**Hand-over note: painting robot for a rental firm**

I visited a firm that rents out painting equipment by the month to joinery, furniture and sheet-metal shops. Their customers can't find sprayers. They want a floor-mounted, six-axis robot arm that carries a spray gun, and will take 300 a year.

**The work**
- Reach 1490 mm from the slewing axis to the wrist centre.
- Payload 5 kg, with its centre of mass up to 100 mm in front of the tool face.
- The gun travels at 1 m/s, also on work only 0.5 m from the slewing axis.
- It covers at least 300° round its stand, and tilts the gun at least 100° either way from straight ahead.
- Water-borne paint only, outside explosion zones. Overspray and wet cleaning every day: IP54.

**What it meets**
- Their steel plinths have eight M12 threads, at (±180, ±138) and (±138, ±180) mm from the slewing axis.
- Guns are mounted to ISO 9409-1-40-4-M6.
- Their control cabinets stand apart and supply 220 V three-phase to each motor. The arm must unplug from the cabinet.

**Life on hire**
- Units move every few weeks, by crane and tail lift: 150 kg at most.
- Hirers are beginners. Sooner or later one drives an axis past the end of its travel at full speed, with the gun on. Afterwards a fitter must be able to put the arm right on site, without taking it apart.
- A unit may stand unplugged in store for six months and must still know its position. If that is lost, the fitter must find it again on site with hand tools.

**The maker**

A medium-sized machine builder with machining, sheet-metal work, welding, moulding, printing, painting and assembly. Its regular suppliers do castings and forgings of all kinds, extrusions, springs, gears, rubber, plastics, electronics and drives.

## Design

**Reach, and the weight at the end of it**

I number the axes J1 to J6 from the floor. The shoulder axis J2 sits 173 mm in front of J1 and 517 mm up. The lower arm is 607 mm long, and the forearm runs 692 mm to the wrist centre, 162 mm above the elbow axis J3. Stretched out, that makes 173 + 607 + √(692² + 162²) = 1491 mm. The three wrist axes meet in one point, so the gun can be turned without moving that point.

The motors and reducers weigh 54 kg, which leaves 96 kg for everything else. I estimate the lower arm at 19.5 kg, the elbow at 17, the forearm with its fork at 9 and the head at 3.5. With the arm level and 5 kg 100 mm ahead of the tool face, J3 holds about (17 × 0.08 + 9 × 0.52 + 3.5 × 0.74 + 5 × 0.94) × 9.81 = 130 N·m. J2 holds (19.5 × 0.30 + 34.5 × 0.607) × 9.81 + 130 ≈ 390 N·m.

Should the J3 drive sit down at the shoulder and work through a parallel link? It weighs 8 kg, so J2 would be spared 8 × 9.81 × 0.607 = 48 N·m. J2 doesn't need that, and the link adds bearings out in the spray. The drive goes into the elbow.

Speed sets the gearing. 1 m/s at 0.5 m is 2 rad/s, or 115°/s, so a motor with a top speed of 3000 rpm allows J1 a ratio of 157 at most. I use 110, for 163°/s. Stretched and loaded, the arm has about 72 kg·m² round J1, counting the motor's rotor through the gearing. Reversing 1 m/s in 0.3 s at full reach takes 2 / 0.3 / 1.49 × 72 = 320 N·m.

- J1: 1.5 kW. The reducer limits it to 490 N·m, against 320.
- J2: 1.5 kW at 121:1. The motor gives 7.2 × 121 × 0.8 = 697 N·m and the reducer allows 600, against 390.
- J3: 750 W at 81:1 gives 155 N·m, against 130. This is the tightest; acceleration draws on its peak of 412.
- J4 and J5: 400 W and 200 W give 51 and 29 N·m. Payload and head ask about 13.
- J6: 100 W gives 11 N·m, enough for 5 kg held 220 mm off its axis.

J1 to J3 get cycloidal reducers, the wrist strain wave units. Their own main bearings carry the links, helped at J5 by a ball bearing on the head's other side. The suppliers' tilting ratings must still be checked against these loads.

Nine M10 screws hold the lower arm to the J2 reducer by friction: 9 × 38 kN × 0.15 × 0.05 m = 2.6 kN·m, against a peak of 1.5. J1 and J3 have more in hand. A screw head would sink into cast aluminium at that force, so a steel ring lies under each set.

**Getting thirteen leads through turning joints**

A J1 motor on the axis would block the centre and push the harness outside, where it snags. So the motor stands 92 mm off centre and drives a hollow reducer through 21 and 71 teeth. The leads rise through a steel tube that keeps them out of the grease.

At J2 and J3 each conduit stays with one link, and the arm's conical lid turns round its fitting. The leads take the twist inside the arm, in loose bows. J4 has a hollow reducer, driven by a belt on 27 and 39 teeth.

For the wrist I could put the J5 and J6 motors behind the elbow, with nested shafts and bevel gears. That takes about 12 N·m off J3, but J3 manages without, and the gears add backlash at the gun. Instead the J5 motor lies in the fork, 159 mm behind the wrist centre, and drives by belt. The J6 motor sits in the head. Its leads roll in a loop of 23 mm radius as the head tilts. The belts pull 117 and 90 N at peak, and are good for 160.

**When a beginner hits the end**

At full speed the stretched arm carries ½ × 72 × 2.84² = 290 J round J1. A 16 mm rubber buffer that stopped it in 12 mm would see 24 kN on 200 mm², or 120 MPa, far more than rubber stands. I use soft aluminium sleeves on polyurethane cores, which crush once and are renewed. At J1 a sleeve yields at 22 kN, while the drive's peak gives only 1225 / 0.1885 = 6.5 kN. At J2 the figures are 22 and 18 kN, at J3 11 and 6.2.

J1's sleeves sit outside on a steel block. At J2 and J3 a steel dog on the reducer's case runs in a track inside the arm, and a small hatch in the rim reaches its sleeves. The wall behind the tracks carries the arm, so it is 18 and 15 mm thick, while most of the arm is 7.

**Making 300 a year**

Iron housings with the same walls would weigh 2.7 times as much and break the 150 kg. Welded aluminium would lose strength at every seam. At this volume I choose sand castings in A356, heat treated to T6. They ask for 1° of draft, rounded inner corners, cored rooms and raised pads where a cutter has to reach. Reducer seat and motor pilot are bored in one set-up at J2 and J3, so gear and shaft line up.

The forearm is a cast tube, Ø96 outside and Ø84 inside. J3's whole peak torque would stress it by only 412,000 / 35,900 = 11 MPa.

Plain sheet lids are laser-cut steel. The stop block, the stop dogs and the tool flange are C45, the J1 gears case-hardened steel. Adaptors, hub lids and pulleys are machined from aluminium. The two guides for the J6 leads are sintered in PA12, because their thin walls, cradle and side slots would take many set-ups on a mill. The gaskets under lids and caps are die cut. Motors, reducers, bearings, seals, belts, connectors, conduits and clamps are bought.

Assembly runs upward. The J1 reducer goes into the turret, which is lowered onto the base and screwed from below. The shoulder drive and lower arm follow, then the elbow, built on a bench. Forearm and wrist go on next, then the harness, the lids and the zero setting. In service, caps uncover the J2 and J3 motors, and a side window gives access to the J4 belt.

**Against the brief**

The model doesn't yet have three things called for below: the stops at J4 and J5, the zero gauge, and rust protection for the tool flange, the J5 stub, the wrist reducers' output rims and some outer screws.

- Reach: J3 ends 1.8° short of straight, which costs 0.2 mm and leaves 1490.5: met. A lower arm of 605 mm would give 1488.5 and miss by 1.5 mm, so it is 2 mm longer.
- Payload: the drives hold it at full stretch, on the estimated masses. To be tested, once the reducers' bearings are checked.
- 1 m/s at 0.5 m: J1 has the speed. A whole stroke with the wrist turning is to be tested.
- Coverage 330° and tilt 115° each way: met.
- Mass: 54 kg of drives and an estimated 76 of all else make about 130, of 150 allowed: met. Two eyes, and a third bolt screwed into the elbow's roof, take the sling.
- Plinth: met, with eight Ø14 holes over its threads. A J1 run-in puts 41 kN × 0.1885 m = 7.7 kN·m on the bolts, or 4.3 kN of shear each. An M12 of class 8.8, tightened to 40 kN, holds 40 × 0.15 = 6 by friction.
- Tool face: met. The holes and centre recess are to the standard. With a plain face as wide as the Ø66 rim, tools could centre only in the recess, so the flange has the standard's Ø50 spigot, 6 mm high. Its own screws sit on the reducer's 52 mm circle. Their heads are sunk below the spigot's foot, and their counterbores only notch its edge.
- 220 V and unplugging: met, with two keyed connectors. The arm has no explosion protection, and outside the zones needs none.
- IP54: to be tested with dust and spray for the wrist, the rooms of motors and connectors, the lower arm and the well under the turret. The last two are open and drain. The leads there are unbroken and the units sealed, but blackened or bare steel would soon rust. So the stop dogs and the reducers' case screws have a zinc-flake coating, with tightening torques to suit, and the reducers are painted on their open faces. Outside, the tool flange and the J5 stub's shoulder are still only blackened, and so are the flange's screws and those of the motor caps, rear lid, wrist covers and nose ring. They are washed every day and would rust too: flange and stub must be made of stainless steel, and these screws must get zinc flake. The wrist reducers' output rims lie bare in the narrow gaps outside their seals, and must be ordered with a rustproof plating.
- Overrun: J1 to J3 have renewable stops, to be crash tested. But a drive may still push while its sleeve crushes. At J2 that adds 18 kN × 8 mm = 144 J to the arm's 223, and the dowels already bear 37 kN of 42. Before release, the drives must be made to cut out there, or all three stops be sized for it. A J1 run-in also bends the lower arm sideways with about 4.9 kN·m. I estimate 140 MPa beside the J2 track, where the casting yields at 165. The J2 reducer's bearings take the same moment, those of J3 and the wrist a part of it, and all must be checked for it. The wrist axes have no stops, so at J4 and J5 the target is missed. Both must get renewable ones, which may cost some travel, of which J5 can spare 15°; the loads have to be worked out. J6 needs none: no lead crosses it, so an overrun winds up only the gun's hoses, and they are renewed from outside.
- Six months in store: 2.6 Ah / 0.3 mA = 8700 h, a year. Met with a fresh cell, which is changed from outside; a half-used one has no margin, so a fresh one must go in before every long store.
- Finding zero: a two-pin gauge fits a pair of holes at every joint. The gauge has still to be drawn; met once the fitter carries one.
- 300 a year: the processes suit it; not costed.

The leads have no margin in twist. J1 turns 165° in 0.46 m and J4 180° in 0.5 m, both about 360° a metre, which is the cable's rating. Either these lengths must grow, or the cable's maker must confirm its life at that twist. The thick corner pads of the base may hide shrinkage, so I want the first casting cut open there.

design.py (build123d, millimetres) builds the pieces and their assembly, and ends with product, the parts list, where each made piece names the folder of its shop programs. Its other words: bodies: what moves as one, the first standing still; joins: how the copies of a body hold; joints: a tree, each at 0 in the pose drawn; couples: gears, screws, belts and cables; cables: drawn only; order: each copy with the way it comes from, and how far; show: about six seconds of the product at work; stands: false if it is held, hung or bolted down; mounted: what a wall, door or bench holds; yearly: how many are made in a year; spec: the ratings, loads, sizes and flows of such a product; drives: what moves each axis; tools: tool points with their payload. Part 1 of 5:

FILE: design.py
"""Six-axis painting arm: 1490 mm reach, 5 kg payload. It reaches toward -y; the motor caps point to +x."""
import math
from functools import cache
from typing import NamedTuple

from build123d import *


# ---- Skeleton and pose ----
J2_Y, J2_Z = -173, 517
ARM_LENGTH, ELBOW_OFFSET, FOREARM_LENGTH = 607, 162, 692
ARM_LEAN, FOREARM_RISE, HEAD_TILT = 32, 1.5, 63
ELBOW_BEND = ARM_LEAN - FOREARM_RISE
J1_SWING, J4_SWING, J5_SWING, J6_SWING = 165, 180, 115, 360
J2_FORWARD, J2_BACK = 95, 70  # from upright
J3_DOWN, J3_UP = 85, 75  # from square to the lower arm
OVERRUN = 1  # from the controller's limit to the buffers

# ---- Shop practice ----
DRAFT = 1
SLOPE = math.tan(math.radians(DRAFT))
LEAD = 0.5  # lead-in of bores and spigots
PLAY, WIDE_PLAY = 0.04, 0.08  # comes off every spigot; off those over 180
SLIP, JOURNAL_GRIP, SEAL_GRIP = 0.02, 0.01, 0.25  # play of a bearing in its seat (H7); interference on its journal (k5), and of a lip seal
CAST_R = 3  # fillets of the castings
PAD = 3  # machined pads stand this far above the cast face
GASKET, GASKET_FREE = 1.2, 1.5  # as squeezed and as cut
SHEET, PANEL_T, PLATE = 3.04, 4.76, 6.35  # lids; connector panel; motor plates
TIE_W, TIE_T = 3.6, 1  # cable ties
PITCH = {3: 0.5, 4: 0.7, 5: 0.8, 6: 1, 8: 1.25, 10: 1.5, 16: 1, 20: 1.5, 36: 1.5}
CLEARANCE = {3: 3.4, 4: 4.5, 5: 5.5, 6: 6.6, 8: 9, 10: 11}
CAP_HEAD = {3: (5.5, 2.5), 4: (7, 3), 5: (8.5, 4), 6: (10, 5), 8: (13, 6), 10: (16, 8)}  # ISO 4762: head, key
BUTTON_HEAD = {3: (5.7, 1.65, 2), 4: (7.6, 2.2, 2.5), 5: (9.5, 2.75, 3)}  # ISO 7380: head, height, key
KEYWAY = {3: 1.4, 4: 1.8, 5: 2.3, 6: 2.8}  # DIN 6885: depth in the hub
CORD, GROOVE_W, GROOVE_DEPTH = 2, 2.65, 1.5  # O-rings
DOWEL_D, DOWEL_L, PIN_D, PIN_L = 8, 20, 4, 8  # dowels in the main reducers; in forearm and wrist
DIAMOND_GRIP, DIAMOND_PLAY, DIAMOND = 0.02, 0.03, (0.2, 0.7)  # on the shank of a diamond pin and off its head; its land and its width, in diameters
RING_T, RING_OUT, RING_IN = 4.76, 10, 11  # steel rings under the carriers' screws: thickness, and width outside and inside the bolt circle
ZERO_D, ZERO_DEPTH, ZERO_PITCH = 4, 5, 12  # a pair of holes across each joint's seam, which a two-pin gauge enters at the axis's zero
ZERO_ANGLE = {"J1": 180, "J2": 60, "J3": 350, "J4": 180, "J5": 270, "J6": 270}
BUFFER_D, BUFFER_L, BUFFER_STUD = 8, 24, (4, 4)  # the polyurethane core of a stop
CRUSH_D, CRUSH3_D, CRUSH_BORE, CRUSH_L = 15.875, 12.7, 7.91, 22  # the soft aluminium sleeve that is pushed over it, at J1 and J2, and at J3
PLUG_M, PLUG_L = 10, 8
GLAND_M, GLAND_BORE, GLAND_THREAD, GLAND_AF, GLAND_INSERT, GLAND_L = 36, 29, 8, 46, (6, 14), 26
CONDUIT_D, CONDUIT_BORE, CONDUIT_R = 34.5, 28.5, 50  # NW29
HUB_GLAND_R, HUB_GLAND_D, HUB_GLAND_MOUTH = 28, 37, (2, 14)  # the elbow glands on the hubs: bend, outside, and where the conduit's socket starts and ends
WRIST_PLUG, SPACER_M, SPACER_AF, SPACER_L, SPACER_STUD = (13, 10, 26), 5, 8, 40, 8  # the wrist leads' connectors, mated; the posts that they are tied to

# ---- Base ----
FOOT_W, FOOT_R, FOOT_T, FOOT_PAD_T, FOOT_PAD_FROM, FOOT_RELIEF, FOOT_RELIEF_W, FOOT_RAMP, FOOT_EDGE = 418, 52, 17, 20, 112, 4, 130, 10, 2.5
ANCHOR_A, ANCHOR_B, ANCHOR_D, ANCHOR_SINK = 180, 138, 14, (28, 1.5)
BASE_R, BASE_TOP, BASE_WALL, BASE_FLARE = 178, 260, 10, 10
BOX_W, BOX_Y, BOX_Z0, BOX_Z1, BOX_WALL, BOX_BLEND = 214, 308, 14, 244, 8, 20
DECK_Z0, DECK_Z1, DECK_PAD_D, GUSSET_T, GUSSET_H = 159, 174, 180, 8, 60
PANEL_Y, PANEL_Z, PANEL_W, PANEL_H, PANEL_R, PANEL_RIM, PANEL_WALL = 302, 128, 186, 200, 11, 18, 13
SOCKET_Z, SOCKET_L, SOCKET_W, SOCKET_T = (50, -5), (113, 93), 43, 4  # flanges of the sizes 16B (power) and 10B (encoders)
SOCKET_CUT, SOCKET_PITCH = ((86, 35), (65, 35)), ((103, 32), (83, 32))
BOARD_AT, BOARD_SIZE, BOARD_PITCH, STANDOFF = (-28, -56), (76, 44, 1.6), (68, 36), (4.2, 12)
BOARD_PLUG, BOARD_HEADER = (28, 0), (-18, -15)
CELL_AT, CELL_D, CELL_L, HOLDER_M, CELL_CAP_M = (46, -60), 14.5, 50.5, 20, 16
BULKHEAD_Y, RUN_Z, RUN_BORE, RELIEF_SIZE, RELIEF_PITCH, BASE_EARTH = 186, 92, 48, (76, 52, 14), 62, (-14, 36)
FLOOR_LID_D, FLOOR_LID_SUNK, FLOOR_LID_PCD = 368, 8, 356
STOP_Y, STOP_W, STOP_L, STOP_R, STOP_SUNK, STOP_FOOT, STOP_PITCH, STOP_HIT_R, STOP_RISE = 203, 72, 44, 9, 8, 20, (52, 22), 188.5, 20
DRAIN_R, DRAIN_Z, DRAIN_BOSS_X, WEEP_D = 44, 60, -160, 8  # J1's grease drain, and the hole that drains the well

# ---- Turret ----
DISC_Z0, DISC_Z1, DISC_EDGE, DISC_BLEND = 261, 307, 5, 5
LUG_W, LUG_R, LUG_H, LUG_FLARE, LUG_ROOT, LUG_BLEND = 30, 197, 28, 7, 3, 10
LUG_BACKING = (110, 50, 146)  # behind the lug the lip is solid: width at the lip, width and radius at its inner face
SEAM_X, SEAM_GAP = -118, 1.5  # where both drums meet the lower arm
DRUM_END, HUB_RIM = SEAM_X + SEAM_GAP / 2, SEAM_X - SEAM_GAP / 2
SHOULDER_R, SHOULDER_END, SHOULDER_WALL = 106, 96, 9
LOBE_ROOT, LOBE_TIP, LOBE_R = (-36, -90), -218, 50
NECK_X, NECK_REAR, NECK_CENTRE, NECK_R = -113, -64, (-243, 303), 125
HOOD_W, HOOD_R, HOOD_CORNER, HOOD_TOP, HOOD_KNEE, HOOD_FRONT, HOOD_WALL = 170, 232, 30, 532, 338, -100, 8
HOOD_BREAK_Y, HOOD_ANGLE, HOOD_ROOF = -35, 22.5, 12
HOOD_LID, HOOD_LID_T, HOOD_LID_EDGE = (166, 3, 271), 10, 4  # width, from, to along the slope
HOOD_OPENING, HOOD_LID_RECESS = (148, 22, 244), 4
HOOD_EAR_X, HOOD_EAR_D, HOOD_EARS = 74, 13, 2  # screws along each side of the lid
RIB_Y, RIB_W, RIB_Z, EYE_X = -23, 28, 410, 148
FAR_EYE_AT, FAR_EYE_Z, EYE_BOSS_D = (-135, 70), 315, 28
PAD_X, PAD_Y, PAD_Z, PAD_W, PAD_H, PAD_PITCH = 97, 98, 340, 76, 52, (54, 32)
SHOULDER_CAP_END, SHOULDER_CHAMFER, SHOULDER_CHAMFER_ANGLE, CAP_WALL = 186, 35, 38, 5
SHOULDER_SCREW_R, SHOULDER_POCKET, SHOULDER_LEDGE = 96.5, 16, 8
FLOOR_Z, CEILING_Z, SKIRT_R, CHAMBER_Z, PINION_FLOOR, PINION_ROOM = 297, 288, 113, 276, 237, 56
TURRET_GLAND_AT, POST_AT, POST_AF, POST_H, POST_TIES = (-12, 408), (46, 15), 13, 100, (80, 94)
J1_PLUG_AT, J1_PLUG_LEAN = (-100, 35), 40
MOTOR_LUG_D, MOTOR_LUG_RIB = 22, 16  # under the J1 motor's rear screws; a rib of this width feeds each lug from the skirt

# ---- Lower arm: z runs from J2 to J3, y to the rear ----
HUB2_R, HUB3_R, FRONT_R, REAR_R = 105, 88, 770, 1700
BLADE_IN, BLADE_PARTING, BLADE_OUT2, BLADE_OUT3, BLADE_EDGE, BLADE_BEVEL, BLADE_WALL = -148, -157, -218, -207, 8, 62, 7
OPENING_D, OPENING_Y, OPENING_Z, HUB_BLEND = 58, 42, (183, 412), 10
CLIP_BOSS = (-22, 388, -226)
WEB_X, WEB_D, LID_SEAT_X, HUB_OPENING_D, ARM_EARTH = -158, 120, (-211, -197), 122, (0, -53)
TRACK_BACK_X, TRACK_BACK_FADE, TRACK_CORNER, TRACK_ROOT = (-168, -160), 36, 3.3, 2.286  # the wall behind each stop's track, which carries the arm, and how far it runs out into the blade
HUB_LID_D, HUB_LID_PCD, HUB_LID_T, HUB_LID_H, HUB_LID_NECK = 146, 134, 4, 30, 62
SWIVEL_D, SWIVEL_L, SWIVEL_PLAY, SWIVEL_FLANGE, SWIVEL_NOTCH = 44, 6, 0.3, (52, 3), 4.76
HATCH_ANGLE, HATCH_W, HATCH_END, HATCH_LID, HATCH_PITCH = (325, 40), 50, -150, (78, 30), 66  # the hatch to each stop's sleeves
OUTLET_ANGLE, OUTLET_H, OUTLET_BLOCK, OUTLET_D, OUTLET_L, OUTLET_HEX = (340, 30), 21, 16, 12, (110, 90), (14, 12)  # the pipe that takes old grease out through each rim
ARM_DRAINS, ARM_DRAIN_R = ((180, 220, 260, 300, 335), (170,)), (92.5, 76.5)  # angles and radius on each hub's outer face
CLAMP_AT, CLAMP_SEAT_X, CLAMP_SIZE, CLAMP_PITCH, CLAMP_SCREW_X = (-8, 302), -201, (44, 14, 30), 34, -211

# ---- Elbow housing: origin on J3 ----
ELBOW_R, ELBOW_END, ELBOW_WALL, ELBOW_CAP_END, ELBOW_CHAMFER, ELBOW_CHAMFER_ANGLE = 88, 100, 8, 147, 18, 40
ELBOW_SCREW_R, ELBOW_POCKET, ELBOW_LEDGE = 80, 12, 7
CASE_W, CASE_H, CASE_FRONT, CASE_REAR, CASE_EDGE, CASE_WALL = 140, 134, -142, 92, 13, 7
RING_R, RING_FRONT = 71, -163
SADDLE_TOE, SADDLE_NOSE, SADDLE_W, SADDLE_BLEND = (-89, -2), (-118, 104), (70, 116), 6
TOP_RIB_Y, TOP_RIB_W, TOP_RIB_T, TOP_RIB_Z, TOP_RIB_PITCH = (-77, 54), 76, 13, 243, 50
REAR_LID_DEPTH, REAR_LID_PITCH = 14, (108, 102)
LEDGE_X, LEDGE_Z, LEDGE_T, J4_PLATE_PITCH = (34.5, 48), (122, 150), 16, (81, 14)
ELBOW_GLAND_AT, SLING_Y = (-3, 186), -98
SPACER_Y, SPACER_RIB_T, SPACER_AT, LOOM_TIES, PLUG_TIE = 24, 14, ((0, 184), (38, 207)), (18, 30), 24  # a rib under the roof bears two posts: one for the forearm's leads, one for their plugs
SADDLE_CORE_R = 9  # inside the saddle's blend into the drum, so that the wall stays even
SPINE_W, SPINE_H = 16, 16  # a rib along the roof, measured with it, feeds the sling's boss and the roof's ribs from the front wall
SIDE_AT, SIDE_LID, SIDE_RIM, SIDE_PAD, SIDE_WALL = (-76, 178), (86, 70), 11, 2, 15  # the window to the J4 belt

# ---- Forearm ----
TUBE_R, TUBE_BORE_R, TUBE_ROOT, TUBE_LENGTH, TUBE_FLANGE_T, TUBE_BLEND = 48, 42, -173, 290, 8, 2.5
ROOT_R, TIP_R, ROOT_PCD, TIP_PCD, ROOT_PILOT, TIP_PILOT, TUBE_SPIGOT = 69, 62, 120, 112, 88, 94, 4
SLEEVE_D, SLEEVE_BORE, SLEEVE_FLANGE, SLEEVE_PCD, SLEEVE_END = 27, 22, (48, 3), 39, -62

# ---- Wrist: origin at the wrist centre ----
CHEEK_R, FORK_H, FORK_NEAR, FORK_FAR, FORK_SIDE_END = 58, 96, 77, -61, 209
FORK_REAR = FOREARM_LENGTH + TUBE_ROOT - TUBE_LENGTH
FORK_GAP, FORK_THROAT, FORK_CONE, FORK_WALL = 80, 88, (112, 46), 7
BELT_ROOM, MOTOR_WINDOW, MOTOR_NOTCH, LEAD_WINDOW, J5_PLATE_AT = (46, 70, 202), (124, 200, 63), (113, 28), (66, 200, 50), (111, 15, 52)
COVER_T, COVER_RISE, COVER_ROUND, COVER_STRIP, COVER_STRIP_END, COVER_FADE, COVER_WALL = 6, 15, 42, 68, 192, (35, 1100), 3.5
HOLDER_T, HOLDER_FREE = 7, 8
HEAD_LEAD_D, ROLL_R, ROLL_MID, ROLL_ANCHOR = 4, 23, 89, 230  # J6's leads; the radius of their drum and loop; with the head straight, the loop's centre and the angle of their tie on the drum
TRAY_T, TRAY_H, TRAY_PLAY, TRAY_FLOOR, TRAY_HOLE, TRAY_SPOTS = 1.5, 10, 0.4, (46, 146, 63), (58, 86, 8), [(57, -14), (57, 13), (136, 28.5), (136, -28.5)]
CRADLE_Y, CRADLE_W, CRADLE_HALF, CRADLE_DEPTH, CRADLE_SLOT, CRADLE_ROWS = 161, 14, 21, 10.5, (10, 1.4), (5.7, 15.8)  # a tie passes through the slot and round each pair of plugs
DRUM_BORE, DRUM_PCD, DRUM_PLAY, DRUM_WALL, DRUM_H, DRUM_FLANGE, DRUM_SUNK, DRUM_GAP = 24.6, 31, 1.4, 2, 16, (54, 4), 2, (20, 78)
FINGER_W, FINGER_T, FINGER_R, HEAD_DATUM_D, NOSE_PIN = 9, 7, 12, 12, (3, 24, 6)  # the drum's two lugs in the head; its datum bore; the nose ring's dowel, and how deep it sits in the head
COVER_SPOTS = [(-51, 0), (104, 41), (104, -41), (197, 41), (197, -41)]
HEAD_W, HEAD_FLAT_D, NOSE_R, NOSE_END, BLOCK_H, BLOCK_REAR, HEAD_WALL = 76, 136, 43, 80, 82, 63, 5
NOSE_BLEND, KEEL_W, KEEL_ROOT, KEEL_TIP, KEEL_GAP = 5, 20, (20, 50), (95, 48), 0.3  # the rib under the nose
NOSE_RING_R, NOSE_RING_END, NOSE_NECK_R, NOSE_NECK_END = 42.5, 98, 33, 106
FLANGE_R, FLANGE_START, FLANGE_END, FLANGE_BORE = 33, 107, 131, 14
TOOL_PCD, TOOL_SPIGOT, TOOL_RECESS, TOOL_PIN = 40, (50, 6), (25, 4), 6  # ISO 9409-1-40-4-M6
STUB_X, STUB_FLANGE, STUB_PILOT, STUB_BORE, STUB_PCD = -52, (84, 4), 62, 39, 73


# ---- Drives ----
class Motor(NamedTuple):
    """A servo motor with brake and encoder. Its flange is z = 0, the shaft points to +z, the sockets to +y."""
    side: float
    corner: float
    pilot: float
    pilot_h: float
    pcd: float
    screw: int
    flange: float
    shaft: float
    shaft_l: float
    collar: float
    key: int
    end_screw: int
    stator: float
    brake: float
    encoder: float
    encoder_d: float
    socket: float


class Cycloidal(NamedTuple):
    """A two-stage cycloidal reducer. Its case flange bears at z = 0, the carrier's face looks to +z."""
    flange: float
    flange_t: float
    body: float
    pilot_h: float
    nose: float
    pcd: float
    screws: int
    screw: int
    carrier: float
    out: float
    carrier_pcd: float
    carrier_screws: int
    bore: float
    ring: float  # bore of the O-ring on the case
    carrier_ring: float


MOTOR_1500 = Motor(130, 165, 110, 4, 145, 8, 12, 22, 50, 16, 6, 8, 92, 35, 30, 84, 20)
MOTOR_750 = Motor(80, 104, 70, 3, 90, 6, 8, 19, 40, 10, 6, 6, 82, 36, 25, 62, 14)
MOTOR_400 = Motor(60, 80, 50, 3, 70, 5, 7, 14, 30, 8, 5, 0, 74, 28, 22, 52, 9)
MOTOR_200 = MOTOR_400._replace(stator=48)
MOTOR_100 = Motor(40, 54, 30, 2.5, 46, 4, 5, 8, 25, 8, 3, 3, 54, 34, 20, 35, 8)
MOTOR_RING = {MOTOR_1500: 114, MOTOR_750: 72}
RV1 = Cycloidal(222, 18, 182, 13, 17, 204, 8, 8, 160, 45, 125, 9, 50, 186, 102)
RV2 = Cycloidal(183, 22, 150, 16, 14, 168, 12, 8, 130, 42, 100, 9, 38, 152, 62)
RV3 = Cycloidal(145, 20, 116, 14, 12, 133, 12, 6, 100, 38, 72, 6, 34, 119, 46)
RV1_RATIO, RV2_RATIO, RV3_RATIO, WAVE_RATIO = 32.54, 121, 81, 50
RV1_Z, RV2_X, RV3_X = DECK_Z1 + RV1.out, -100, -102  # the cases' seats
MOTOR1_Z, MOTOR2_X, MOTOR3_X, MOTOR4_Y, MOTOR5_X, MOTOR6_S = FLOOR_Z + PAD, -52, -60, -55, 52, 52
MOTOR_WALL, MOTOR2_TURN = 22, -55
MODULE, PINION_TEETH, WHEEL_TEETH, BACKLASH, PINION_W, WHEEL_W, WHEEL_WEB = 2, 21, 71, 0.06, 22, 18, 10
MOTOR1_Y = MODULE * (PINION_TEETH + WHEEL_TEETH) / 2
PINION_HUB, WHEEL_Z, WHEEL_BORE, WHEEL_RECESS, WHEEL_PCD, END_WASHER = 36, 252, 66, 96, 80, (30, 3)
GEAR_BEARING, STUB_BEARING, RACE_DEPTH = (60, 78, 10), (45, 58, 7), 0.8  # 6812 and 6809
J1_SEAL, J4_SEAL, J5_SEAL, J6_SEAL = (48, 62, 8), (90, 110, 8), (60, 72, 8), (60.05, 1.78)
J6_GROOVE, WAVE_WASHER = (63.1, 2.15, 5), (71, 77, 0.5, 2)  # diameter, width, place; bore, outside, strip, fitted height
J1_TUBE_BORE, J1_TUBE_FLANGE, J1_TUBE_PCD, J1_TUBE_TOP, J1_TUBE_RING_Z = 41.3, (74, 5), 62, 304, 165
BUSH_BORE, BUSH_D, BUSH_L, BUSH_FLANGE, BUSH_GRIP, DATUM_D = 37, 42, 8, (47, 4), 0.1, 56
BUSH_NECK, BUSH_BEAD, BUSH_UNDERCUT = 5, (42.6, 0.6, 2), (43, 4, 8.8)  # the bead's diameter, and its lead-in across and along; the diameter, width and depth of its groove in the tube
WAVE4_Y, WAVE4_FLANGE, WAVE4_BODY, WAVE4_OUT, WAVE4_PCD, WAVE4_OUT_PCD, WAVE4_PILOT, WAVE4_SHAFT = -132, (110, 14), 90, 30, 101, 70, 56, (38, 29)
WAVE5_FLANGE, WAVE5_BODY, WAVE5_OUT, WAVE5_OUT_D, WAVE5_PCD, WAVE5_OUT_PCD, WAVE5_SHAFT = (90, 10), 72, 17, 60, 81, 42, 12
WAVE6_FLANGE, WAVE6_BODY, WAVE6_OUT, WAVE6_OUT_D, WAVE6_PCD, WAVE6_OUT_PCD = (80, 10), 54, 29, 60, 73, 52
CUP_D, CUP_FLANGE_T, CUP_FLOOR = 62, 4, 6
BELT_PITCH, BELT_W, BELT_BACK, BELT_LINE = 5, 9, 1.7, 0.57  # HTD 5M, good for 160 N: the peak torques of J4 and J5 pull 117 and 90 N
J4_TEETH, J4_BELT, J5_TEETH, J5_BELT = (27, 39), 300, (21, 28), 440
PULLEY_HUB_D, PULLEY_RIM_H, BELT_TAKE_UP = {12: 26, 14: 26, 38: 50}, 3, 6
PULLEY_HUB, PULLEY_RIM, PULLEY_FACE, PULLEY_GROOVE, PULLEY_DEPTH, SET_SCREW = 8, 1, 10.5, 3.2, 2.2, (4, 6)
BELT_OUT = MOTOR_400.collar + PULLEY_HUB + PULLEY_RIM + 1 + BELT_W / 2  # from the motor's flange to the belt's middle
FOLLOWER_OUT = 2 * BELT_OUT - MOTOR_400.collar
MAIN_LEAD_D, CORE_LEAD_D, WRIST_LEAD_D, LEAD_D, EARTH_D = 9, 7, 6, 5, 3.5  # power of J1 and J2, of J3, of J4 to J6; encoders; earth
BUNDLE_R, EARTH_R, MAIN_R, SIGNAL_R, TRUNK_X = 8, 11.5, 14.6, 12.7, -3  # seven leads lie round one; the earth, and the leads of J1 and J2, lie in their gaps
BUNDLE = [(0, 0)] + [(BUNDLE_R * math.cos(k * math.tau / 7), BUNDLE_R * math.sin(k * math.tau / 7)) for k in (3, 4, 5, 0, 6, 1, 2)]
DOG_FOOT, DOG_SCREW, DOG_HALF, DOG_DOWEL = 15, 15, 31, 24.5  # a stop dog's height under the screws; degrees from its middle to its screws, ends and dowels
DOG_PLAY = 0.1  # round its dowels, which take the blow and need not place it closely
DOG_ANGLE = {RV2: 315, RV3: 45}  # of its middle, from the rear toward the top


def belt_centres(teeth, length):
    run = length - BELT_PITCH * sum(teeth) / 2
    step = BELT_PITCH * (teeth[1] - teeth[0]) / math.pi
    return (run + math.sqrt(run * run - 2 * step * step)) / 4


MOTOR4_Z = ELBOW_OFFSET - belt_centres(J4_TEETH, J4_BELT)
MOTOR5_Y = belt_centres(J5_TEETH, J5_BELT)

# ---- Frames of the links ----
FLOOR = Location()
ARM = Pos(0, J2_Y, J2_Z) * Rot(-ARM_LEAN, 0, 0)
ELBOW = ARM * Pos(0, 0, ARM_LENGTH) * Rot(ELBOW_BEND, 0, 0)
WRIST = ELBOW * Pos(0, -FOREARM_LENGTH, ELBOW_OFFSET)
HEAD = WRIST * Rot(HEAD_TILT, 0, 0)


# ---- Planes, sketches and features ----
def near(x, y=0, z=0):
    """A plane that looks toward +x; its own axes are y and z."""
    return Plane((x, y, z), (0, 1, 0), (1, 0, 0))


def far(x, y=0, z=0):
    """A plane that looks toward -x; its own axes are y and -z."""
    return Plane((x, y, z), (0, 1, 0), (-1, 0, 0))


def front(y, z=0):
    """A plane that looks toward -y; its own axes are x and z."""
    return Plane((0, y, z), (1, 0, 0), (0, -1, 0))


def rear(y, z=0):
    """A plane that looks toward +y; its own axes are x and -z."""
    return Plane((0, y, z), (1, 0, 0), (0, 1, 0))


def top(z, x=0, y=0):
    return Plane((x, y, z), (1, 0, 0), (0, 0, 1))


def under(z, x=0, y=0):
    """A plane that looks down; its own axes are x and -y."""
    return Plane((x, y, z), (1, 0, 0), (0, 0, -1))


def polar(r, angle, centre=(0, 0)):
    return centre[0] + r * math.cos(math.radians(angle)), centre[1] + r * math.sin(math.radians(angle))


def ring_of(pcd, count, start=0):
    return [polar(pcd / 2, start + 360 * k / count) for k in range(count)]


def corners(w, h, centre=(0, 0)):
    return [(centre[0] + i * w / 2, centre[1] + j * h / 2) for i, j in ((1, 1), (-1, 1), (-1, -1), (1, -1))]


def flipped(spots):
    """The same places, seen from the opposite plane."""
    return [(u, -v) for u, v in spots]


def facing_up(face):
    return face if face.normal_at().Z > 0 else -face


def rounded(before, p, after, size):
    """Where the corner at p starts, its middle, and where it ends; a negative size is a chamfer."""
    a, b = (before - p).normalized(), (after - p).normalized()
    half = math.acos(max(-1, min(1, a.dot(b)))) / 2
    leg = size / math.tan(half) if size > 0 else -size
    return p + a * leg, p + (a + b).normalized() * (size / math.sin(half) - size) if size > 0 else None, p + b * leg


def wire_through(runs, last):
    edges = []
    for (start, middle, end), following in zip(runs, [*(run[0] for run in runs[1:]), last]):
        if (end - start).length > 1e-6:
            edges.append(Edge.make_line(start, end) if middle is None else Edge.make_three_point_arc(start, middle, end))
        if (following - end).length > 1e-6:
            edges.append(Edge.make_line(end, following))
    return Wire(edges)


def outline(points):
    """A face through corners (u, v), or (u, v, radius) where they are rounded; a negative radius is a chamfer."""
    at = [Vector(*point[:2]) for point in points]
    runs = [rounded(at[k - 1], at[k], at[(k + 1) % len(at)], point[2] if len(point) > 2 else 0) for k, point in enumerate(points)]
    return facing_up(Face(wire_through(runs, runs[0][0])))


def oblong(w, h, r=0, centre=(0, 0)):
    return outline([(*p, r) for p in corners(w, h, centre)])


def between(u0, u1, v0, v1, r=0):
    return oblong(abs(u1 - u0), abs(v1 - v0), r, ((u0 + u1) / 2, (v0 + v1) / 2))


def disc(d, centre=(0, 0)):
    return Face(Wire.make_circle(d / 2, Plane((*centre, 0))))


def slot(w, a, b):
    """A slot between two centres."""
    along = (Vector(*b) - Vector(*a)).normalized() * (w / 2)
    side = Vector(-along.Y, along.X)
    return outline([(p.X, p.Y, w / 2) for p in (Vector(*b) + along + side, Vector(*a) - along + side, Vector(*a) - along - side, Vector(*b) + along - side)])


def sector(r, width, first, last, beyond, corner):
    """A piece of a ring between two angles. Its ends are parallel to those radii, and lie so far beyond them."""
    arcs = [[polar(radius, angle) for angle in (first - more, (first + last) / 2, last + more)] for radius in (r - width / 2, r + width / 2) for more in [math.degrees(math.asin(beyond / radius))]]
    with BuildSketch() as shape:
        with BuildLine():
            for arc in arcs:
                ThreePointArc(*arc)
            for end in (0, 2):
                Line(arcs[0][end], arcs[1][end])
        make_face()
        fillet(shape.vertices(), corner)
    return facing_up(shape.face())


def rim_spots(w, h, rim):
    """Eight screws round an oblong lid."""
    return [(i * (w - rim) / 2, j * (h - rim) / 2) for i in (-1, 0, 1) for j in (-1, 0, 1) if i or j]


def slab(face, start, end, at=Plane.XY, taper=0):
    """The face drawn along the plane's normal from start to end, narrowing by the taper in degrees."""
    face, way = at.offset(start) * face, at.z_dir * (end - start)
    return Solid.extrude_taper(face if end > start else -face, way, taper) if taper else Solid.extrude(face, way)


def drafted(face, start, end, at):
    """The face drawn both ways from the mould's parting, with draft."""
    return slab(face, 0, end, at, DRAFT).fuse(slab(face, 0, start, at, DRAFT)).clean()


def rod(d, start, end, at=Plane.XY, centre=(0, 0)):
    return slab(disc(d, centre), start, end, at)


def turned(section, at=Plane.XY):
    """The section (radius, height) turned about the plane's normal."""
    return at * Solid.revolve(Plane.XZ * outline(section), 360, Axis.Z)


def cut(*tools):
    add(list(tools), mode=Mode.SUBTRACT)


def keep(tool):
    add(tool, mode=Mode.INTERSECT)


def edges_at(shape, axis, value):
    return shape.edges().filter_by(lambda e: all(abs(e.position_at(t).dot(axis.direction) - value) < 0.01 for t in (0, 0.4, 1)))


class Seat(NamedTuple):
    """A machined bore, sunk into the face."""
    face: Plane
    d: float
    depth: float
    lead: float = LEAD

    def tool(self):
        r, mouth = self.d / 2, [(self.d / 2, -self.lead), (self.d / 2 + self.lead, 0)] if self.lead else [(self.d / 2, 0)]
        return turned([(0, -self.depth), (r, -self.depth), *mouth, (0, 0)], self.face)


class Holes(NamedTuple):
    """Like holes in one face: "drill", "ream through", "tap through", or the blind "ream", "jig ream" and "tap", under which the drill runs on."""
    face: Plane
    spots: list
    d: float
    depth: float
    kind: str = "drill"
    sink: tuple = None  # counterbore: diameter, depth
    fine: float = None

    @property
    def pitch(self):
        return self.fine or PITCH.get(self.d, 0)

    @property
    def core(self):
        return round(self.d - (self.pitch if "tap" in self.kind else 0.2 if "ream" in self.kind else 0) + 0.001, 1)

    @property
    def blind(self):
        return self.kind in ("tap", "ream", "jig ream")

    @property
    def drilled(self):
        return self.depth + {"tap": 2 * self.pitch, "ream": 1, "jig ream": 0.5}.get(self.kind, 0)

    def tools(self):
        r = self.d / 2
        floor = [(0, -self.drilled - 0.3 * self.core * (self.kind == "jig ream")), (self.core / 2, -self.drilled), (self.core / 2, -self.depth)] if self.blind else [(0, -self.depth)]
        mouth = [(r, -self.sink[1]), (self.sink[0] / 2, -self.sink[1]), (self.sink[0] / 2, 0)] if self.sink else [(r, 0)]
        one = turned([*floor, (r, -self.depth), *mouth, (0, 0)])
        return [one.moved(place) for place in self.places()]

    def places(self):
        return [self.face.location * Pos(*spot) for spot in self.spots]

    def threads(self):
        return [{"male": False, "d": self.d, "pitch": self.pitch, "from": list(p.position), "to": list((p * Pos(0, 0, -self.depth)).position)} for p in self.places()]


def tapped(face, spots, m, grip):
    """Blind threads for screws that go in by grip."""
    return Holes(face, spots, m, math.ceil(grip + 1.5 * PITCH[m]), "tap")


def cleared(face, spots, m, depth, sink=None):
    return Holes(face, spots, CLEARANCE[m], depth, sink=sink)


def pinned(face, spot, loose=False):
    """The hole for half of a small dowel."""
    return Holes(face, [spot], PIN_D, PIN_L / 2 + LEAD, "jig ream") if loose else Holes(face, [spot], PIN_D, PIN_L / 2, "ream")


def zero_hole(axis, at, r, along):
    """In a rim of radius r about the plane's normal."""
    return Holes(Plane(at.location * Rot(0, 0, ZERO_ANGLE[axis]) * Pos(r + LEAD, 0, along) * Rot(0, 90, 0)), [(0, 0)], ZERO_D, ZERO_DEPTH, "jig ream")


def bore(*seats):
    for seat in seats:
        cut(seat.tool())


def drill(*holes):
    cut(*[tool for group in holes for tool in group.tools()])


def keyway(shaft, key, start, end):
    return slab(between(0, shaft / 2 + KEYWAY[key], -key / 2, key / 2), start, end)


def ring_groove(ring, z):
    """The groove for an O-ring of that bore, in the face at z."""
    r = (ring + CORD) / 2
    return turned(corners(GROOVE_W, 2 * GROOVE_DEPTH, (r, z)))


def motor_spots(motor, turn=0):
    return ring_of(motor.pcd, 2 if motor is MOTOR_100 else 4, 45 + turn)


def motor_pad(motor, turn=0):
    """The raised face that a motor's flange bears on."""
    with BuildSketch() as pad:
        Circle(motor.pilot / 2 + 9)
        with Locations(motor_spots(motor, turn)):
            Circle(motor.screw + 2)
    return facing_up(pad.face())


def case_spots(rv):
    """On J2 and J3 the first two of them also hold the stop dog."""
    return ring_of(rv.pcd, rv.screws, 22.5 if rv is RV1 else -DOG_ANGLE[rv] - DOG_SCREW)


def carrier_spots(rv):
    return ring_of(rv.carrier_pcd, rv.carrier_screws)


def dowel_spot(rv):
    return [polar(rv.carrier_pcd / 2, 180 / rv.carrier_screws)]


def sheet_of(sketch, thickness, *holes):
    with BuildPart() as part:
        extrude(sketch, thickness, dir=(0, 0, 1))
        if holes:
            drill(*holes)
    return part.part


def gasket_of(outer, inner, spots, m, lug=0):
    """A flat gasket between two outlines, with a lug of that diameter round each screw."""
    with BuildSketch() as shape:
        add(outer)
        add(inner, mode=Mode.SUBTRACT)
        if lug:
            with Locations(spots):
                Circle(lug / 2)
            add(outer, mode=Mode.INTERSECT)
        with Locations(spots):
            Circle(CLEARANCE[m] / 2, mode=Mode.SUBTRACT)
    return shape.sketch


# ---- Base ----
FOOT_DRUM_R = BASE_R + (BASE_TOP - FOOT_T) * SLOPE
DECK_UNDER, STOP_Z = DECK_Z0 - PAD, BOX_Z1 + 2
PANEL = rear(PANEL_Y, PANEL_Z)
PANEL_SPOTS = rim_spots(PANEL_W, PANEL_H, PANEL_RIM)
STOP_SEAT, STOP_SPOTS = top(STOP_Z - STOP_SUNK, 0, STOP_Y), corners(*STOP_PITCH)
DRAIN_PORTS = [Holes(under(DECK_UNDER), [(-DRAIN_R, 0)], PLUG_M, DECK_Z1 - DECK_UNDER, "tap through", fine=1),
               Holes(far(-FOOT_DRUM_R, 0, DRAIN_Z), [(0, 0)], PLUG_M, FOOT_DRUM_R + DRAIN_BOSS_X, "tap through", fine=1)]
J1_TUBE_SPOTS = ring_of(J1_TUBE_PCD, 4, 45)
BULKHEAD, RELIEF_SPOTS = rear(BULKHEAD_Y, RUN_Z), ring_of(RELIEF_PITCH, 2)
BASE_CARRIER_SEAT = Seat(top(DECK_Z1 + PAD), RV1.carrier, PAD)
BASE_FLOOR_SEAT, FLOOR_LID_SPOTS = Seat(under(0), FLOOR_LID_D + 2, FLOOR_LID_SUNK, 0), ring_of(FLOOR_LID_PCD, 12, 15)
BASE_TUBE_SEAT = Seat(under(DECK_UNDER), J1_SEAL[0], DECK_Z1 - DECK_UNDER + 1)
ANCHOR_HOLES = Holes(top(FOOT_PAD_T), corners(2 * ANCHOR_A, 2 * ANCHOR_B) + corners(2 * ANCHOR_B, 2 * ANCHOR_A), ANCHOR_D, FOOT_PAD_T, sink=ANCHOR_SINK)
BASE_HOLES = [
    cleared(under(DECK_UNDER), carrier_spots(RV1), 10, DECK_Z1 - DECK_UNDER),
    Holes(under(DECK_UNDER), dowel_spot(RV1), DOWEL_D, DECK_Z1 - DECK_UNDER, "ream through"),
    tapped(under(DECK_UNDER), J1_TUBE_SPOTS, 5, 11),
    tapped(BULKHEAD, [BASE_EARTH], 6, 9),
    tapped(BULKHEAD, RELIEF_SPOTS, 5, 11),
    tapped(under(FLOOR_LID_SUNK), FLOOR_LID_SPOTS, 5, 8),
    tapped(STOP_SEAT, STOP_SPOTS, 8, 18.5),
    tapped(PANEL, PANEL_SPOTS, 5, 6.5),
    *DRAIN_PORTS,
    Holes(far(-FOOT_DRUM_R, 0, DECK_Z1 + WEEP_D / 2 + LEAD), [(0, 0)], WEEP_D, 2 * BASE_WALL),
    zero_hole("J1", Plane.XY, BASE_R, (BASE_TOP + DISC_Z0 - ZERO_PITCH) / 2),
]


def base_drum(inset=0, z0=0, z1=BASE_TOP):
    return turned([(0, z0), (BASE_R - inset + (BASE_TOP - z0) * SLOPE, z0), (BASE_R - inset + (BASE_TOP - z1) * SLOPE, z1), (0, z1)])


def stop_outline(grow=0):
    return oblong(STOP_W + 2 * grow, STOP_L + 2 * grow, STOP_R + grow)


def stop_pad():
    return between(-STOP_W / 2 - 6, STOP_W / 2 + 6, BASE_R - BASE_WALL + 2, STOP_Y + STOP_L / 2 + 6, 6)


def box_outline():
    """The connector box from above. Its sides sweep into the drum."""
    with BuildSketch() as shape:
        Circle(FOOT_DRUM_R - 0.2)
        add(between(-BOX_W / 2, BOX_W / 2, 0, BOX_Y, 8))
        fillet(shape.vertices().filter_by(lambda v: BASE_R / 2 < v.Y < BASE_R), BOX_BLEND)
    return facing_up(shape.face())


def panel_outline(inset=0):
    return oblong(PANEL_W - 2 * inset, PANEL_H - 2 * inset, max(PANEL_R - inset, 6))


@cache
def base_skin():
    foot, flare, half = oblong(FOOT_W, FOOT_W, FOOT_R), FOOT_DRUM_R + BASE_FLARE + 1, FOOT_RELIEF_W / 2
    relief = outline([(half + FOOT_RAMP, 0), (half, FOOT_RELIEF, 10), (-half, FOOT_RELIEF, 10), (-half - FOOT_RAMP, 0)])
    with BuildPart() as skin:
        add([slab(between(i * FOOT_PAD_FROM, i * FOOT_W, j * FOOT_PAD_FROM, j * FOOT_W, 22), 0, FOOT_PAD_T) for i in (-1, 1) for j in (-1, 1)])
        keep(slab(foot, 0, FOOT_PAD_T))
        fillet(edges_at(skin, Axis.Z, FOOT_PAD_T), FOOT_EDGE)
        with BuildPart() as plate:
            add(slab(foot, 0, FOOT_T))
            fillet(edges_at(plate, Axis.Z, FOOT_T), FOOT_EDGE)
        cut(slab(relief, -FOOT_W, FOOT_W, near(0)), slab(relief, -FOOT_W, FOOT_W, front(0)))
        add(turned([(0, BOX_Z0), (flare, BOX_Z0), (flare, FOOT_T), (FOOT_DRUM_R, FOOT_T, BASE_FLARE), (BASE_R, BASE_TOP), (0, BASE_TOP)]))
        with BuildPart() as box:
            add(slab(box_outline(), BOX_Z0, BOX_Z1, taper=DRAFT))
            fillet(edges_at(box, Axis.Z, BOX_Z1), 3)
        add(slab(stop_pad(), BOX_Z1 - 1, STOP_Z))
    return skin.part


@cache
def base_well():
    """The room over the deck, in which the J1 reducer stands."""
    with BuildPart() as room:
        add(base_drum(BASE_WALL, DECK_Z1, BASE_TOP + 1))
        fillet(edges_at(room, Axis.Z, DECK_Z1), 5)
        cut(rod(DECK_PAD_D, DECK_Z0, DECK_Z1 + PAD))
    return room.part


@cache
def base_room():
    """The room under the deck, with its gussets, and the connector box."""
    inner = BOX_W / 2 - BOX_WALL - 3
    with BuildPart() as room:
        add(slab(between(-inner, inner, 0, PANEL_Y - PANEL_WALL, 6), BOX_Z0 + BOX_WALL, BOX_Z1 - BOX_WALL))
        fillet(edges_at(room, Axis.Z, BOX_Z0 + BOX_WALL) + edges_at(room, Axis.Z, BOX_Z1 - BOX_WALL), 4)
        cut(base_drum(), slab(stop_pad(), STOP_Z - STOP_SUNK - 8, STOP_Z))
        cut(*[slab(between(u - 8, u + 8, BASE_R - BASE_WALL, STOP_Y + STOP_L / 2, 6), STOP_Z - STOP_SUNK - 29, STOP_Z) for u, _ in STOP_SPOTS[:2]])
        cut(slab(between(-RELIEF_SIZE[0] / 2 - 2, RELIEF_SIZE[0] / 2 + 2, -RELIEF_SIZE[1] / 2 - 2, BASE_EARTH[1] + 10, 8), -20, 0, BULKHEAD))
        add(rod(RUN_BORE, -25, 1, BULKHEAD))
        add(slab(panel_outline(PANEL_RIM), -PANEL_WALL - 1, 10, PANEL))
        with BuildPart() as cellar:
            add(base_drum(BASE_WALL, -1, DECK_Z0))
            fillet(edges_at(cellar, Axis.Z, DECK_Z0), 5)
            cut(rod(RV1.carrier_pcd + 24, DECK_UNDER, DECK_Z1), rod(2 * PLUG_M, -BASE_R, DRAIN_BOSS_X, near(0, 0, DRAIN_Z)))
            gusset = outline([(80, DECK_Z0 + 1), (BASE_R + 9, DECK_Z0 + 1), (BASE_R + 9, DECK_Z0 - GUSSET_H)])
            cut(*[slab(gusset, -GUSSET_T / 2, GUSSET_T / 2, Plane.XZ.rotated((0, 0, 60 * k))) for k in range(6)])
    return room.part


def make_base():
    with BuildPart() as part:
        add(base_skin())
        cut(base_well(), base_room())
        cut(slab(panel_outline(-1), 0, 10, PANEL), slab(stop_outline(), 0, STOP_SUNK, STOP_SEAT))
        bore(BASE_CARRIER_SEAT, BASE_TUBE_SEAT, BASE_FLOOR_SEAT)
        drill(ANCHOR_HOLES, *BASE_HOLES)
    return part.part


# ---- Turret ----
HOOD = Plane(Pos(0, HOOD_BREAK_Y, HOOD_TOP) * Rot(-HOOD_ANGLE, 0, 0))  # the sloping top; its own y runs down the slope
HOOD_ROWS = HOOD_OPENING[1] - 9, HOOD_OPENING[2] + 12
HOOD_EAR_SPOTS = [(side * HOOD_EAR_X, HOOD_ROWS[0] + (k + 1) * (HOOD_ROWS[1] - HOOD_ROWS[0]) / (HOOD_EARS + 1)) for side in (-1, 1) for k in range(HOOD_EARS)]
HOOD_END_SPOTS = [(x, HOOD_ROWS[0]) for x in (-70, 0, 70)] + [(x, HOOD_ROWS[1]) for x in (-56, 0, 56)]
HOOD_SPOTS = HOOD_END_SPOTS + HOOD_EAR_SPOTS
SHOULDER_RIM_R = SHOULDER_R - SHOULDER_END * SLOPE

SHOULDER_POCKETS = [(polar(SHOULDER_SCREW_R, a), a) for a in (65, 180, 238)] + [((SHOULDER_SCREW_R, -45), 0)]
SHOULDER_SPOTS = [spot for spot, _ in SHOULDER_POCKETS]
J2_FACE, J2_MOTOR_FACE, J1_MOTOR_FACE = far(RV2_X, J2_Y, J2_Z), near(MOTOR2_X, J2_Y, J2_Z), top(MOTOR1_Z, 0, MOTOR1_Y)
J2_PLUG = Plane(Pos(-80, J2_Y, J2_Z) * Rot(-15, 0, 0) * Pos(0, 0, SHOULDER_R - 1))
J1_PORTS = Holes(Plane(Pos(J1_PLUG_AT[0], 0, DISC_Z1) * Rot(0, -J1_PLUG_LEAN, 0) * Pos(0, 0, PLUG_M / 2)), ring_of(2 * J1_PLUG_AT[1], 2, 90), PLUG_M, 50, "tap through", fine=1)  # fill and vent; old grease leaves through the deck
J1_SEAL_Z = CHAMBER_Z + GEAR_BEARING[2] + WAVE_WASHER[3]
TURRET_GLAND = far(-HOOD_W / 2, *TURRET_GLAND_AT)
EYE_FACES = top(RIB_Z, EYE_X, RIB_Y), top(FAR_EYE_Z, *FAR_EYE_AT)
# The last of these is the datum from which the J1 motor's pilot is cut.
TURRET_UNDER_SEATS = [Seat(under(RV1_Z), RV1.body, RV1.pilot_h + 1), Seat(under(CHAMBER_Z), GEAR_BEARING[1] + SLIP, J1_SEAL_Z - CHAMBER_Z), Seat(under(J1_SEAL_Z), *J1_SEAL[1:]),
                      Seat(under(J1_SEAL_Z + J1_SEAL[2]), DATUM_D, MOTOR1_Z + 1 - J1_SEAL_Z - J1_SEAL[2], 0)]
TURRET_TOP_SEAT = Seat(J1_MOTOR_FACE, MOTOR_1500.pilot, MOTOR_1500.pilot_h + 1)
TURRET_FAR_SEATS = [Seat(far(DRUM_END, J2_Y, J2_Z), RV2.flange + 2, RV2_X - DRUM_END), Seat(J2_FACE, RV2.body, RV2.pilot_h + 1)]
TURRET_NEAR_SEAT = Seat(J2_MOTOR_FACE, MOTOR_1500.pilot, MOTOR_WALL + 1)  # right through, so that it is cut with the reducer's seat
TURRET_HOLES = [
    tapped(under(RV1_Z), case_spots(RV1), RV1.screw, 17),
    tapped(J1_MOTOR_FACE, motor_spots(MOTOR_1500), 8, 13),
    J1_PORTS,
    tapped(J2_FACE, case_spots(RV2), RV2.screw, 18),
    tapped(J2_MOTOR_FACE, motor_spots(MOTOR_1500, MOTOR2_TURN), 8, 13),
    Holes(J2_PLUG, [(0, 0)], PLUG_M, 36, "tap through", fine=1),
    tapped(near(SHOULDER_END, J2_Y, J2_Z), SHOULDER_SPOTS, 6, 11),
    Holes(HOOD, HOOD_END_SPOTS, 5, HOOD_ROOF + 1, "tap through"),
    tapped(HOOD, HOOD_EAR_SPOTS, 5, 10),
    *[tapped(face, [(0, 0)], 10, 17) for face in EYE_FACES],
    tapped(top(MOTOR1_Z), [POST_AT], 8, 12),
    zero_hole("J1", Plane.XY, BASE_R, (BASE_TOP + DISC_Z0 + ZERO_PITCH) / 2),
    zero_hole("J2", near(SEAM_X, J2_Y, J2_Z), SHOULDER_R + DRUM_END * SLOPE, ZERO_PITCH / 2),
    tapped(near(PAD_X, PAD_Y, PAD_Z), corners(*PAD_PITCH), 6, 9),
    Holes(TURRET_GLAND, [(0, 0)], GLAND_M, HOOD_WALL + 1, "tap through"),
]


@cache
def shoulder_outline(r):
    """The shoulder drum at radius r, with its lobe."""
    grow = r - SHOULDER_R
    with BuildSketch() as shape:
        Circle(r)
        add(outline([(r, 0), (0, 0), (LOBE_ROOT[0] - 1.3 * grow, LOBE_ROOT[1]), (r, LOBE_TIP - 2.2 * grow, LOBE_R + grow)]))
        fillet(shape.vertices().filter_by(lambda v: v.X < 0 and v.Y < -r / 2), 14 - grow)
    return facing_up(shape.face())


def hood_outline(sizes, r):
    return between(-sizes[0] / 2, sizes[0] / 2, sizes[1], sizes[2], r)


def hood_body(inset=0, crown=0):
    """The hood over the J1 motor, with its roof lifted by crown."""
    half, r, floor = HOOD_W / 2 - inset, HOOD_R - inset, FLOOR_Z if inset else DISC_Z1 - 8
    with BuildPart() as hood:
        add(turned([(0, floor), (BASE_R - 10, floor), (r, HOOD_KNEE + inset / 2, 45 - inset), (r, HOOD_TOP + 9), (0, HOOD_TOP + 9)]) if not inset else
            turned([(0, floor), (BASE_R - 10, floor), (BASE_R - 10, DISC_Z1 + 3), (r, HOOD_KNEE + inset, 45 - inset), (r, HOOD_TOP + 9), (0, HOOD_TOP + 9)]))
        keep(slab(between(-half, half, HOOD_FRONT + inset, 2 * r), floor, HOOD_TOP + 9))
        corner = r - HOOD_CORNER
        keep(slab(outline([(half, HOOD_FRONT), (half, corner + 12.5, HOOD_CORNER - inset), (0, r + 20), (-half, corner + 12.5, HOOD_CORNER - inset), (-half, HOOD_FRONT)]), floor, HOOD_TOP + 9))
        keep(drafted(between(HOOD_FRONT - 9, 2 * r, DISC_Z0, HOOD_TOP - inset), -HOOD_W, HOOD_W, near(0)))
        cut(slab(oblong(2 * HOOD_W, 900), crown - (HOOD_ROOF if inset else 0), 200, HOOD))
    return hood.part


def neck_outline(inset=0):
    """The neck from the side: a hollow arc sweeps up from the disc to the drum."""
    r, floor = NECK_R + inset, FLOOR_Z if inset else DISC_Z1 - 6
    foot = (NECK_CENTRE[0] + math.sqrt(r * r - (floor - NECK_CENTRE[1]) ** 2), floor)
    with BuildSketch() as shape:
        with BuildLine():
            ThreePointArc(foot, polar(r, 35, NECK_CENTRE), polar(r, 68, NECK_CENTRE))
            Polyline(polar(r, 68, NECK_CENTRE), (J2_Y, J2_Z), (NECK_REAR - inset - 10, J2_Z - 25), (NECK_REAR - inset, floor), foot)
        make_face()
    return facing_up(shape.face())


def stop_lug():
    """The J1 stop's lug: it widens toward the rim and is blended into it, on a block that spreads the blow into the disc."""
    tip, half = (LUG_W / 2 + (STOP_HIT_R - r) * math.tan(math.radians(LUG_FLARE)) for r in (LUG_R, BASE_R - 1))
    root, high, (wide, narrow, inner) = math.sqrt(BASE_R ** 2 - (half + LUG_ROOT) ** 2), DISC_Z0 + LUG_H, LUG_BACKING
    flank = [(tip, -LUG_R, 2), (half, 0.3 - root, LUG_ROOT), (half + 2 * LUG_ROOT, 1.2 - root), (half + 2 * LUG_ROOT, 8 - root)]
    lip = math.sqrt((BASE_R - BASE_WALL / 2) ** 2 - (wide / 2) ** 2)
    back = [(wide / 2, -lip), (narrow / 2, -inner, 20), (-narrow / 2, -inner, 20), (-wide / 2, -lip), (0, 2 - BASE_R)]
    with BuildPart() as lug:
        add(slab(outline(flank + [(-u, *rest) for u, *rest in reversed(flank)]), DISC_Z0, high + LUG_BLEND + 1))
        cut(turned([(BASE_R - 0.3, high, LUG_BLEND), (LUG_R + 9, high), (LUG_R + 9, DISC_Z1), (BASE_R - 0.3, DISC_Z1)]))
        add(slab(outline(back), DISC_Z0 + 2, CEILING_Z + 1))
    return lug.part


@cache
def turret_skin(crown=0):
    drum, rib_end = near(0, J2_Y, J2_Z), EYE_X + RIB_W / 2
    with BuildPart() as skin:
        add(turned([(0, RV1_Z), (SKIRT_R, RV1_Z), (SKIRT_R, CEILING_Z, 4), (BASE_R - BASE_WALL, CEILING_Z, 4), (BASE_R - BASE_WALL, DISC_Z0), (BASE_R, DISC_Z0), (BASE_R, DISC_Z1, DISC_EDGE), (0, DISC_Z1)]))
        add(rod(PINION_ROOM + 20, PINION_FLOOR - 10, CEILING_Z + 1, centre=(0, MOTOR1_Y)))
        for u, v in motor_spots(MOTOR_1500)[:2]:
            lug = Vector(u, MOTOR1_Y + v)
            root = lug.normalized() * (SKIRT_R - MOTOR_LUG_RIB / 2)
            add([slab(shape, CHAMBER_Z, CEILING_Z + 1) for shape in (disc(MOTOR_LUG_D, (lug.X, lug.Y)), slot(MOTOR_LUG_RIB, lug, root))])
        add(stop_lug())
        add(hood_body(crown=crown))
        with BuildPart() as neck:
            add(drafted(neck_outline(), NECK_X, HOOD_W / 2, near(0)))
            fillet(neck.edges().filter_by(lambda e: e.geom_type != GeomType.LINE and abs(e.center().X) > HOOD_W / 2 - 1), DISC_BLEND)
        with BuildPart():
            add(slab(shoulder_outline(SHOULDER_R), 0, SHOULDER_END, drum, DRAFT))
            add(slab(disc(2 * SHOULDER_R), 0, DRUM_END, drum, DRAFT))
        with BuildPart():
            add(slab(outline([(rib_end, RIB_Y - RIB_W / 2, 13.5), (rib_end, RIB_Y + RIB_W / 2, 13.5), (80, RIB_Y + RIB_W / 2 + 1.5), (80, RIB_Y - RIB_W / 2 - 1.5)]), DISC_Z1 - 2, RIB_Z + 3))
            keep(slab(outline([(0, 0), (BASE_R, 0), (BASE_R, RIB_Z), (EYE_X - RIB_W / 2, RIB_Z), (0, RIB_Z + 2.5)]), -BASE_R, BASE_R, front(0)))
        fillet(edges_at(skin, Axis.Z, DISC_Z1).filter_by(lambda e: not (e.geom_type == GeomType.CIRCLE and e.radius > SKIRT_R)), DISC_BLEND)
        add([slab(oblong(PAD_W, PAD_H, 3, (PAD_Y, PAD_Z)), 80, PAD_X, near(0)), rod(EYE_BOSS_D, DISC_Z1 - 2, FAR_EYE_Z, centre=FAR_EYE_AT)])
    return skin.part


@cache
def turret_room():
    """Hood, neck and drum are one room; the two grease chambers open into it through the motors' seats."""
    drum, r = near(0, J2_Y, J2_Z), SHOULDER_R - SHOULDER_WALL - 1
    with BuildPart() as room:
        add(hood_body(HOOD_WALL))
        fillet(room.faces().sort_by_distance(HOOD.origin + HOOD.y_dir * 100)[0].edges() + edges_at(room, Axis.Z, HOOD_TOP - HOOD_WALL), CAST_R)
        add(slab(neck_outline(HOOD_WALL + 2), NECK_X + HOOD_WALL, HOOD_W / 2 - HOOD_WALL, near(0)))
        fillet(edges_at(room, Axis.Z, FLOOR_Z).filter_by(GeomType.LINE), CAST_R)
        cut(rod(2 * SHOULDER_R - 4, SEAM_X, MOTOR2_X - PAD, drum))
        add(turned([(0, MOTOR2_X - PAD), (r, MOTOR2_X - PAD, CAST_R), (r, 10), (0, 10)], drum))
        add(slab(shoulder_outline(r), 10, SHOULDER_END + 5, drum))
        add(slab(hood_outline(HOOD_OPENING, 14), -HOOD_ROOF - 1, 5, HOOD))
        cut(*[rod(HOOD_EAR_D, -HOOD_ROOF - 5, 5, HOOD, spot) for spot in HOOD_EAR_SPOTS], rod(POST_AF + 7, FLOOR_Z, MOTOR1_Z, centre=POST_AT))
        cut(*[turned([(0, -30), (2, -30), (9, -20), (9, 9), (0, 9)], near(SHOULDER_END, J2_Y + u, J2_Z + v)) for u, v in SHOULDER_SPOTS])
        cut(slab(motor_pad(MOTOR_1500, MOTOR2_TURN), -PAD, 0, J2_MOTOR_FACE), slab(motor_pad(MOTOR_1500), -PAD, 0, J1_MOTOR_FACE), rod(J1_SEAL[1] + 16, FLOOR_Z, MOTOR1_Z))
        add(turned([(0, MOTOR2_X + 5), (MOTOR_1500.pilot / 2 - PAD, MOTOR2_X + 5), (MOTOR_1500.pilot / 2 - PAD, MOTOR2_X - MOTOR_WALL), (RV2.body / 2 - PAD, MOTOR2_X - MOTOR_WALL, 3), (RV2.body / 2 - PAD, SEAM_X - 5), (0, SEAM_X - 5)], drum))
        add(turned([(0, MOTOR1_Z + 5), (J1_SEAL[0] / 2 + PAD, MOTOR1_Z + 5), (J1_SEAL[0] / 2 + PAD, CHAMBER_Z), (RV1.body / 2 - PAD, CHAMBER_Z, 3), (RV1.body / 2 - PAD, RV1_Z - 5), (0, RV1_Z - 5)]))
        add(rod(PINION_ROOM, PINION_FLOOR, MOTOR1_Z + 5, centre=(0, MOTOR1_Y)))
    return room.part


def make_turret():
    with BuildPart() as part:
        add(turret_skin())
        cut(turret_room())
        bore(*TURRET_UNDER_SEATS, TURRET_TOP_SEAT, *TURRET_FAR_SEATS, TURRET_NEAR_SEAT)
        drill(*TURRET_HOLES)
    return part.part


HOOD_LID_HOLES = cleared(top(HOOD_LID_T), HOOD_SPOTS, 5, HOOD_LID_T, (9, 5.2))


def hood_lid_outline():
    half, start, end = HOOD_LID[0] / 2, *HOOD_LID[1:]
    return outline([(half, start, 6), (half, end, HOOD_CORNER), (-half, end, HOOD_CORNER), (-half, start, 6)])


def hood_lid_casting():
    with BuildPart() as lid:
        add(slab(hood_lid_outline(), 0, HOOD_LID_T, taper=DRAFT))
        fillet(edges_at(lid, Axis.Z, HOOD_LID_T), HOOD_LID_EDGE)
        cut(slab(hood_outline((2 * HOOD_EAR_X - HOOD_EAR_D, *HOOD_OPENING[1:]), 14), 0, HOOD_LID_RECESS, taper=25))
        fillet(edges_at(lid, Axis.Z, HOOD_LID_RECESS), CAST_R)
    return lid.part


def make_hood_lid():
    with BuildPart() as part:
        add(hood_lid_casting())
        drill(HOOD_LID_HOLES)
    return part.part


# ---- Motor caps: the rim is z = 0 ----
class Cap(NamedTuple):
    shape: object  # its outline for a radius
    r: float
    depth: float
    chamfer: float
    angle: float
    pockets: list  # each screw's place, and the way its pocket opens
    pocket: float
    ledge: float
    screw: int

    def body(self, wall=0):
        knee, start = self.depth - self.chamfer - wall / 3, -1 if wall else 0
        with BuildPart() as cap:
            add(slab(self.shape(self.r - wall), start, knee, taper=DRAFT))
            extrude(cap.faces().sort_by(Axis.Z)[-1], self.depth - wall - knee, taper=self.angle)
        return cap.part

    def casting(self):
        boss = self.pocket / 2 + CAP_WALL - 1
        with BuildPart() as room:
            add(self.body(CAP_WALL))
            cut(*[turned([(0, -2), (boss, -2), (boss + 2 * self.depth * SLOPE, self.depth), (0, self.depth)], top(0, *spot)) for spot, _ in self.pockets])
        with BuildPart() as cap:
            add(self.body())
            cut(room.part)
        return cap.part

    def holes(self):
        return cleared(top(self.ledge), [spot for spot, _ in self.pockets], self.screw, self.ledge)

    def finished(self):
        with BuildPart() as cap:
            add(self.casting())
            cut(*[slab(slot(self.pocket, spot, polar(20, way, spot)), self.ledge, self.depth) for spot, way in self.pockets])
            drill(self.holes())
        return cap.part

    def gasket(self):
        return gasket_of(self.shape(self.r - 0.5), self.shape(self.r - 7), self.holes().spots, self.screw, 2 * self.screw + 5)


ELBOW_RIM_R = ELBOW_R - ELBOW_END * SLOPE
ELBOW_SPOTS = ring_of(2 * ELBOW_SCREW_R, 4)
SHOULDER_CAP = Cap(shoulder_outline, SHOULDER_RIM_R, SHOULDER_CAP_END - SHOULDER_END - GASKET, SHOULDER_CHAMFER, SHOULDER_CHAMFER_ANGLE, SHOULDER_POCKETS, SHOULDER_POCKET, SHOULDER_LEDGE, 6)
ELBOW_CAP = Cap(lambda r: disc(2 * r), ELBOW_RIM_R, ELBOW_CAP_END - ELBOW_END - GASKET, ELBOW_CHAMFER, ELBOW_CHAMFER_ANGLE, list(zip(ELBOW_SPOTS, range(0, 360, 90))), ELBOW_POCKET, ELBOW_LEDGE, 5)


def make_shoulder_cap():
    return SHOULDER_CAP.finished()


def make_elbow_cap():
    return ELBOW_CAP.finished()
